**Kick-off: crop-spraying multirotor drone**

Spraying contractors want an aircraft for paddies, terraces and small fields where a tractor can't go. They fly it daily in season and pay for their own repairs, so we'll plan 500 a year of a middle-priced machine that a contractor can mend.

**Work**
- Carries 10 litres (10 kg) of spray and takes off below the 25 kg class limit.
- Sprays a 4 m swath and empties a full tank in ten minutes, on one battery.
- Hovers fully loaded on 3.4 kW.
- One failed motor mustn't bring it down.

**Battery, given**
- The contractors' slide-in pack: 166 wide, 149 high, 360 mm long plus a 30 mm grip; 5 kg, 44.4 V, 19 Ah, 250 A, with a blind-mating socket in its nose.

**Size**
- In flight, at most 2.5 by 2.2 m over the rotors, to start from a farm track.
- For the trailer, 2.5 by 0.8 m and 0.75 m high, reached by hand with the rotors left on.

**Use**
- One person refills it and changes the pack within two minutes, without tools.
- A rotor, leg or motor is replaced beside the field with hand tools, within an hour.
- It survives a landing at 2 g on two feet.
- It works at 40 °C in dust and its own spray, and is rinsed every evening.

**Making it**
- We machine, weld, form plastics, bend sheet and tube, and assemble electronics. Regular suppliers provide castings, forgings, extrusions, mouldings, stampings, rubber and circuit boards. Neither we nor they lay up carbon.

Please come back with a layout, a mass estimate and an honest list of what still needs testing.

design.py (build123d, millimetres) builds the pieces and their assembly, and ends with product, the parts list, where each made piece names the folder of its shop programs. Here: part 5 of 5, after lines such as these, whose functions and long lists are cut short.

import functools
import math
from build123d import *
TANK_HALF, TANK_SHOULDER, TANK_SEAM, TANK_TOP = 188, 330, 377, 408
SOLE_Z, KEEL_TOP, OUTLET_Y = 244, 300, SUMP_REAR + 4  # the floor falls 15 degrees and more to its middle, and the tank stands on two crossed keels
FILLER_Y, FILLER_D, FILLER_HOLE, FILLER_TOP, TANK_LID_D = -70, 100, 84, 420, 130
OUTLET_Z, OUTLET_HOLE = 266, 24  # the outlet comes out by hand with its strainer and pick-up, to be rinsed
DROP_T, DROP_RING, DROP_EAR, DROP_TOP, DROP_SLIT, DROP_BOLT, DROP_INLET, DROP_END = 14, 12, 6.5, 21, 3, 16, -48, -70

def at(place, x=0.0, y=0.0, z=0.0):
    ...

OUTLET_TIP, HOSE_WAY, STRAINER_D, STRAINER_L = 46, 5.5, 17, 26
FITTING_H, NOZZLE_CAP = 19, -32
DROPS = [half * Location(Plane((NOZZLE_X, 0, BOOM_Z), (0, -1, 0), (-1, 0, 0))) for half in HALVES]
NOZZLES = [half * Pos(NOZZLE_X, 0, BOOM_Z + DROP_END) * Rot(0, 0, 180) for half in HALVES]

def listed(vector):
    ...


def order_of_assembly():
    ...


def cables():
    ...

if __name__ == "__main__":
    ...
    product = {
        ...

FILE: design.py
        # Supply rails
        #   44.4 V, 77 A in hover with a full tank, 233 A peak for seconds: battery (250 A) > battery plug (250 A) > two 16 mm2 leads > power board.
        #   44.4 V, 29 A peak each behind a 40 A fuse: power board > eight XT60 plugs > two 2.5 mm2 leads in each tube > speed controller > three phase leads > winding.
        #     Each controller measures its current on a shunt and its bridge's temperature, and holds the current to 29 A; a shorted arm blows only its own fuse.
        #   44.4 V, 1 A behind a 3 A fuse: power board > pump cable > the pump's own driver.
        #   5 V twice, each from a converter and a 1 A fuse of its own: both go to the flight controller, which runs on either, and feeds radio, satellite receiver, compass and both gauges.
        #     Lamp and flowmeter hang on the second, behind a resettable fuse.
        #   12 V and 3.3 V are made on each speed controller for its gate drivers and processor.
        # Signals: flight controller > one lead in each tube > an optocoupler on the speed controller; radio, satellite receiver and compass > flight controller;
        # the pack's current and charge > data contacts of the battery plug > flight controller, which corrects the compass by the current and shows the charge on the gauges;
        # pump speed, lamp, flow pulses and the battery's voltage pass over the power board and the flight controller's supply lead.
        # The power board and its plugs lie in a gasketed case, and each speed controller in a gasketed pod; all breathe through a membrane. Soldered pads are varnished once their leads are on.
        # The motors have no brake and no encoder: each controller reads the back voltage and brakes electrically.
        # Stop: the transmitter's cut command shuts off all bridges and the pump, a controller that loses its signal shuts off its own, and the battery's switch isolates everything.
        # The leads are drawn taut and untied; they are tied to the edge guards, and each motor's have 60 of slack, for the fold and for drawing the pod off, and each gauge's 100, for lifting its lid
        # A pod is changed with its leads: their plugs pass tube, knuckle, root and hard point.
        # The tank's outlet is drawn out with strainer and pick-up when its union nut is off, and the tank drains through the neck.
        # The suction hose is drawn fast to the tank; its coupler is parted before the tank is pulled out
        "cables": cables(),
        "order": order_of_assembly(),
        "show": [{"move": {f"rotor {k + 1}": 360 for k in range(8)}, "seconds": 1.5},
                 {"move": {f"rotor {k + 1}": 3240 for k in range(8)}, "seconds": 3.5, "steady": True},
                 {"move": {f"rotor {k + 1}": 3600 for k in range(8)}, "seconds": 1}],
        "spec": {"grams": 14900, "size": [None, None, 669], "volts": 44.4, "watts": 3400,
                 "flows": [{"of": "water", "bar": 0.02, "in": [0, FILLER_Y, TANK_TOP], "out": [0, OUTLET_Y + OUTLET_TIP - 1, OUTLET_Z], "bore": 5},
                           *[{"of": "water", "bar": 4, "in": listed(at(drop, 0, DROP_INLET, DROP_T / 2 + FITTING_H - 1)), "out": listed(at(nozzle, z=NOZZLE_CAP - 29)), "bore": 1} for drop, nozzle in zip(DROPS, NOZZLES)]]},
    }
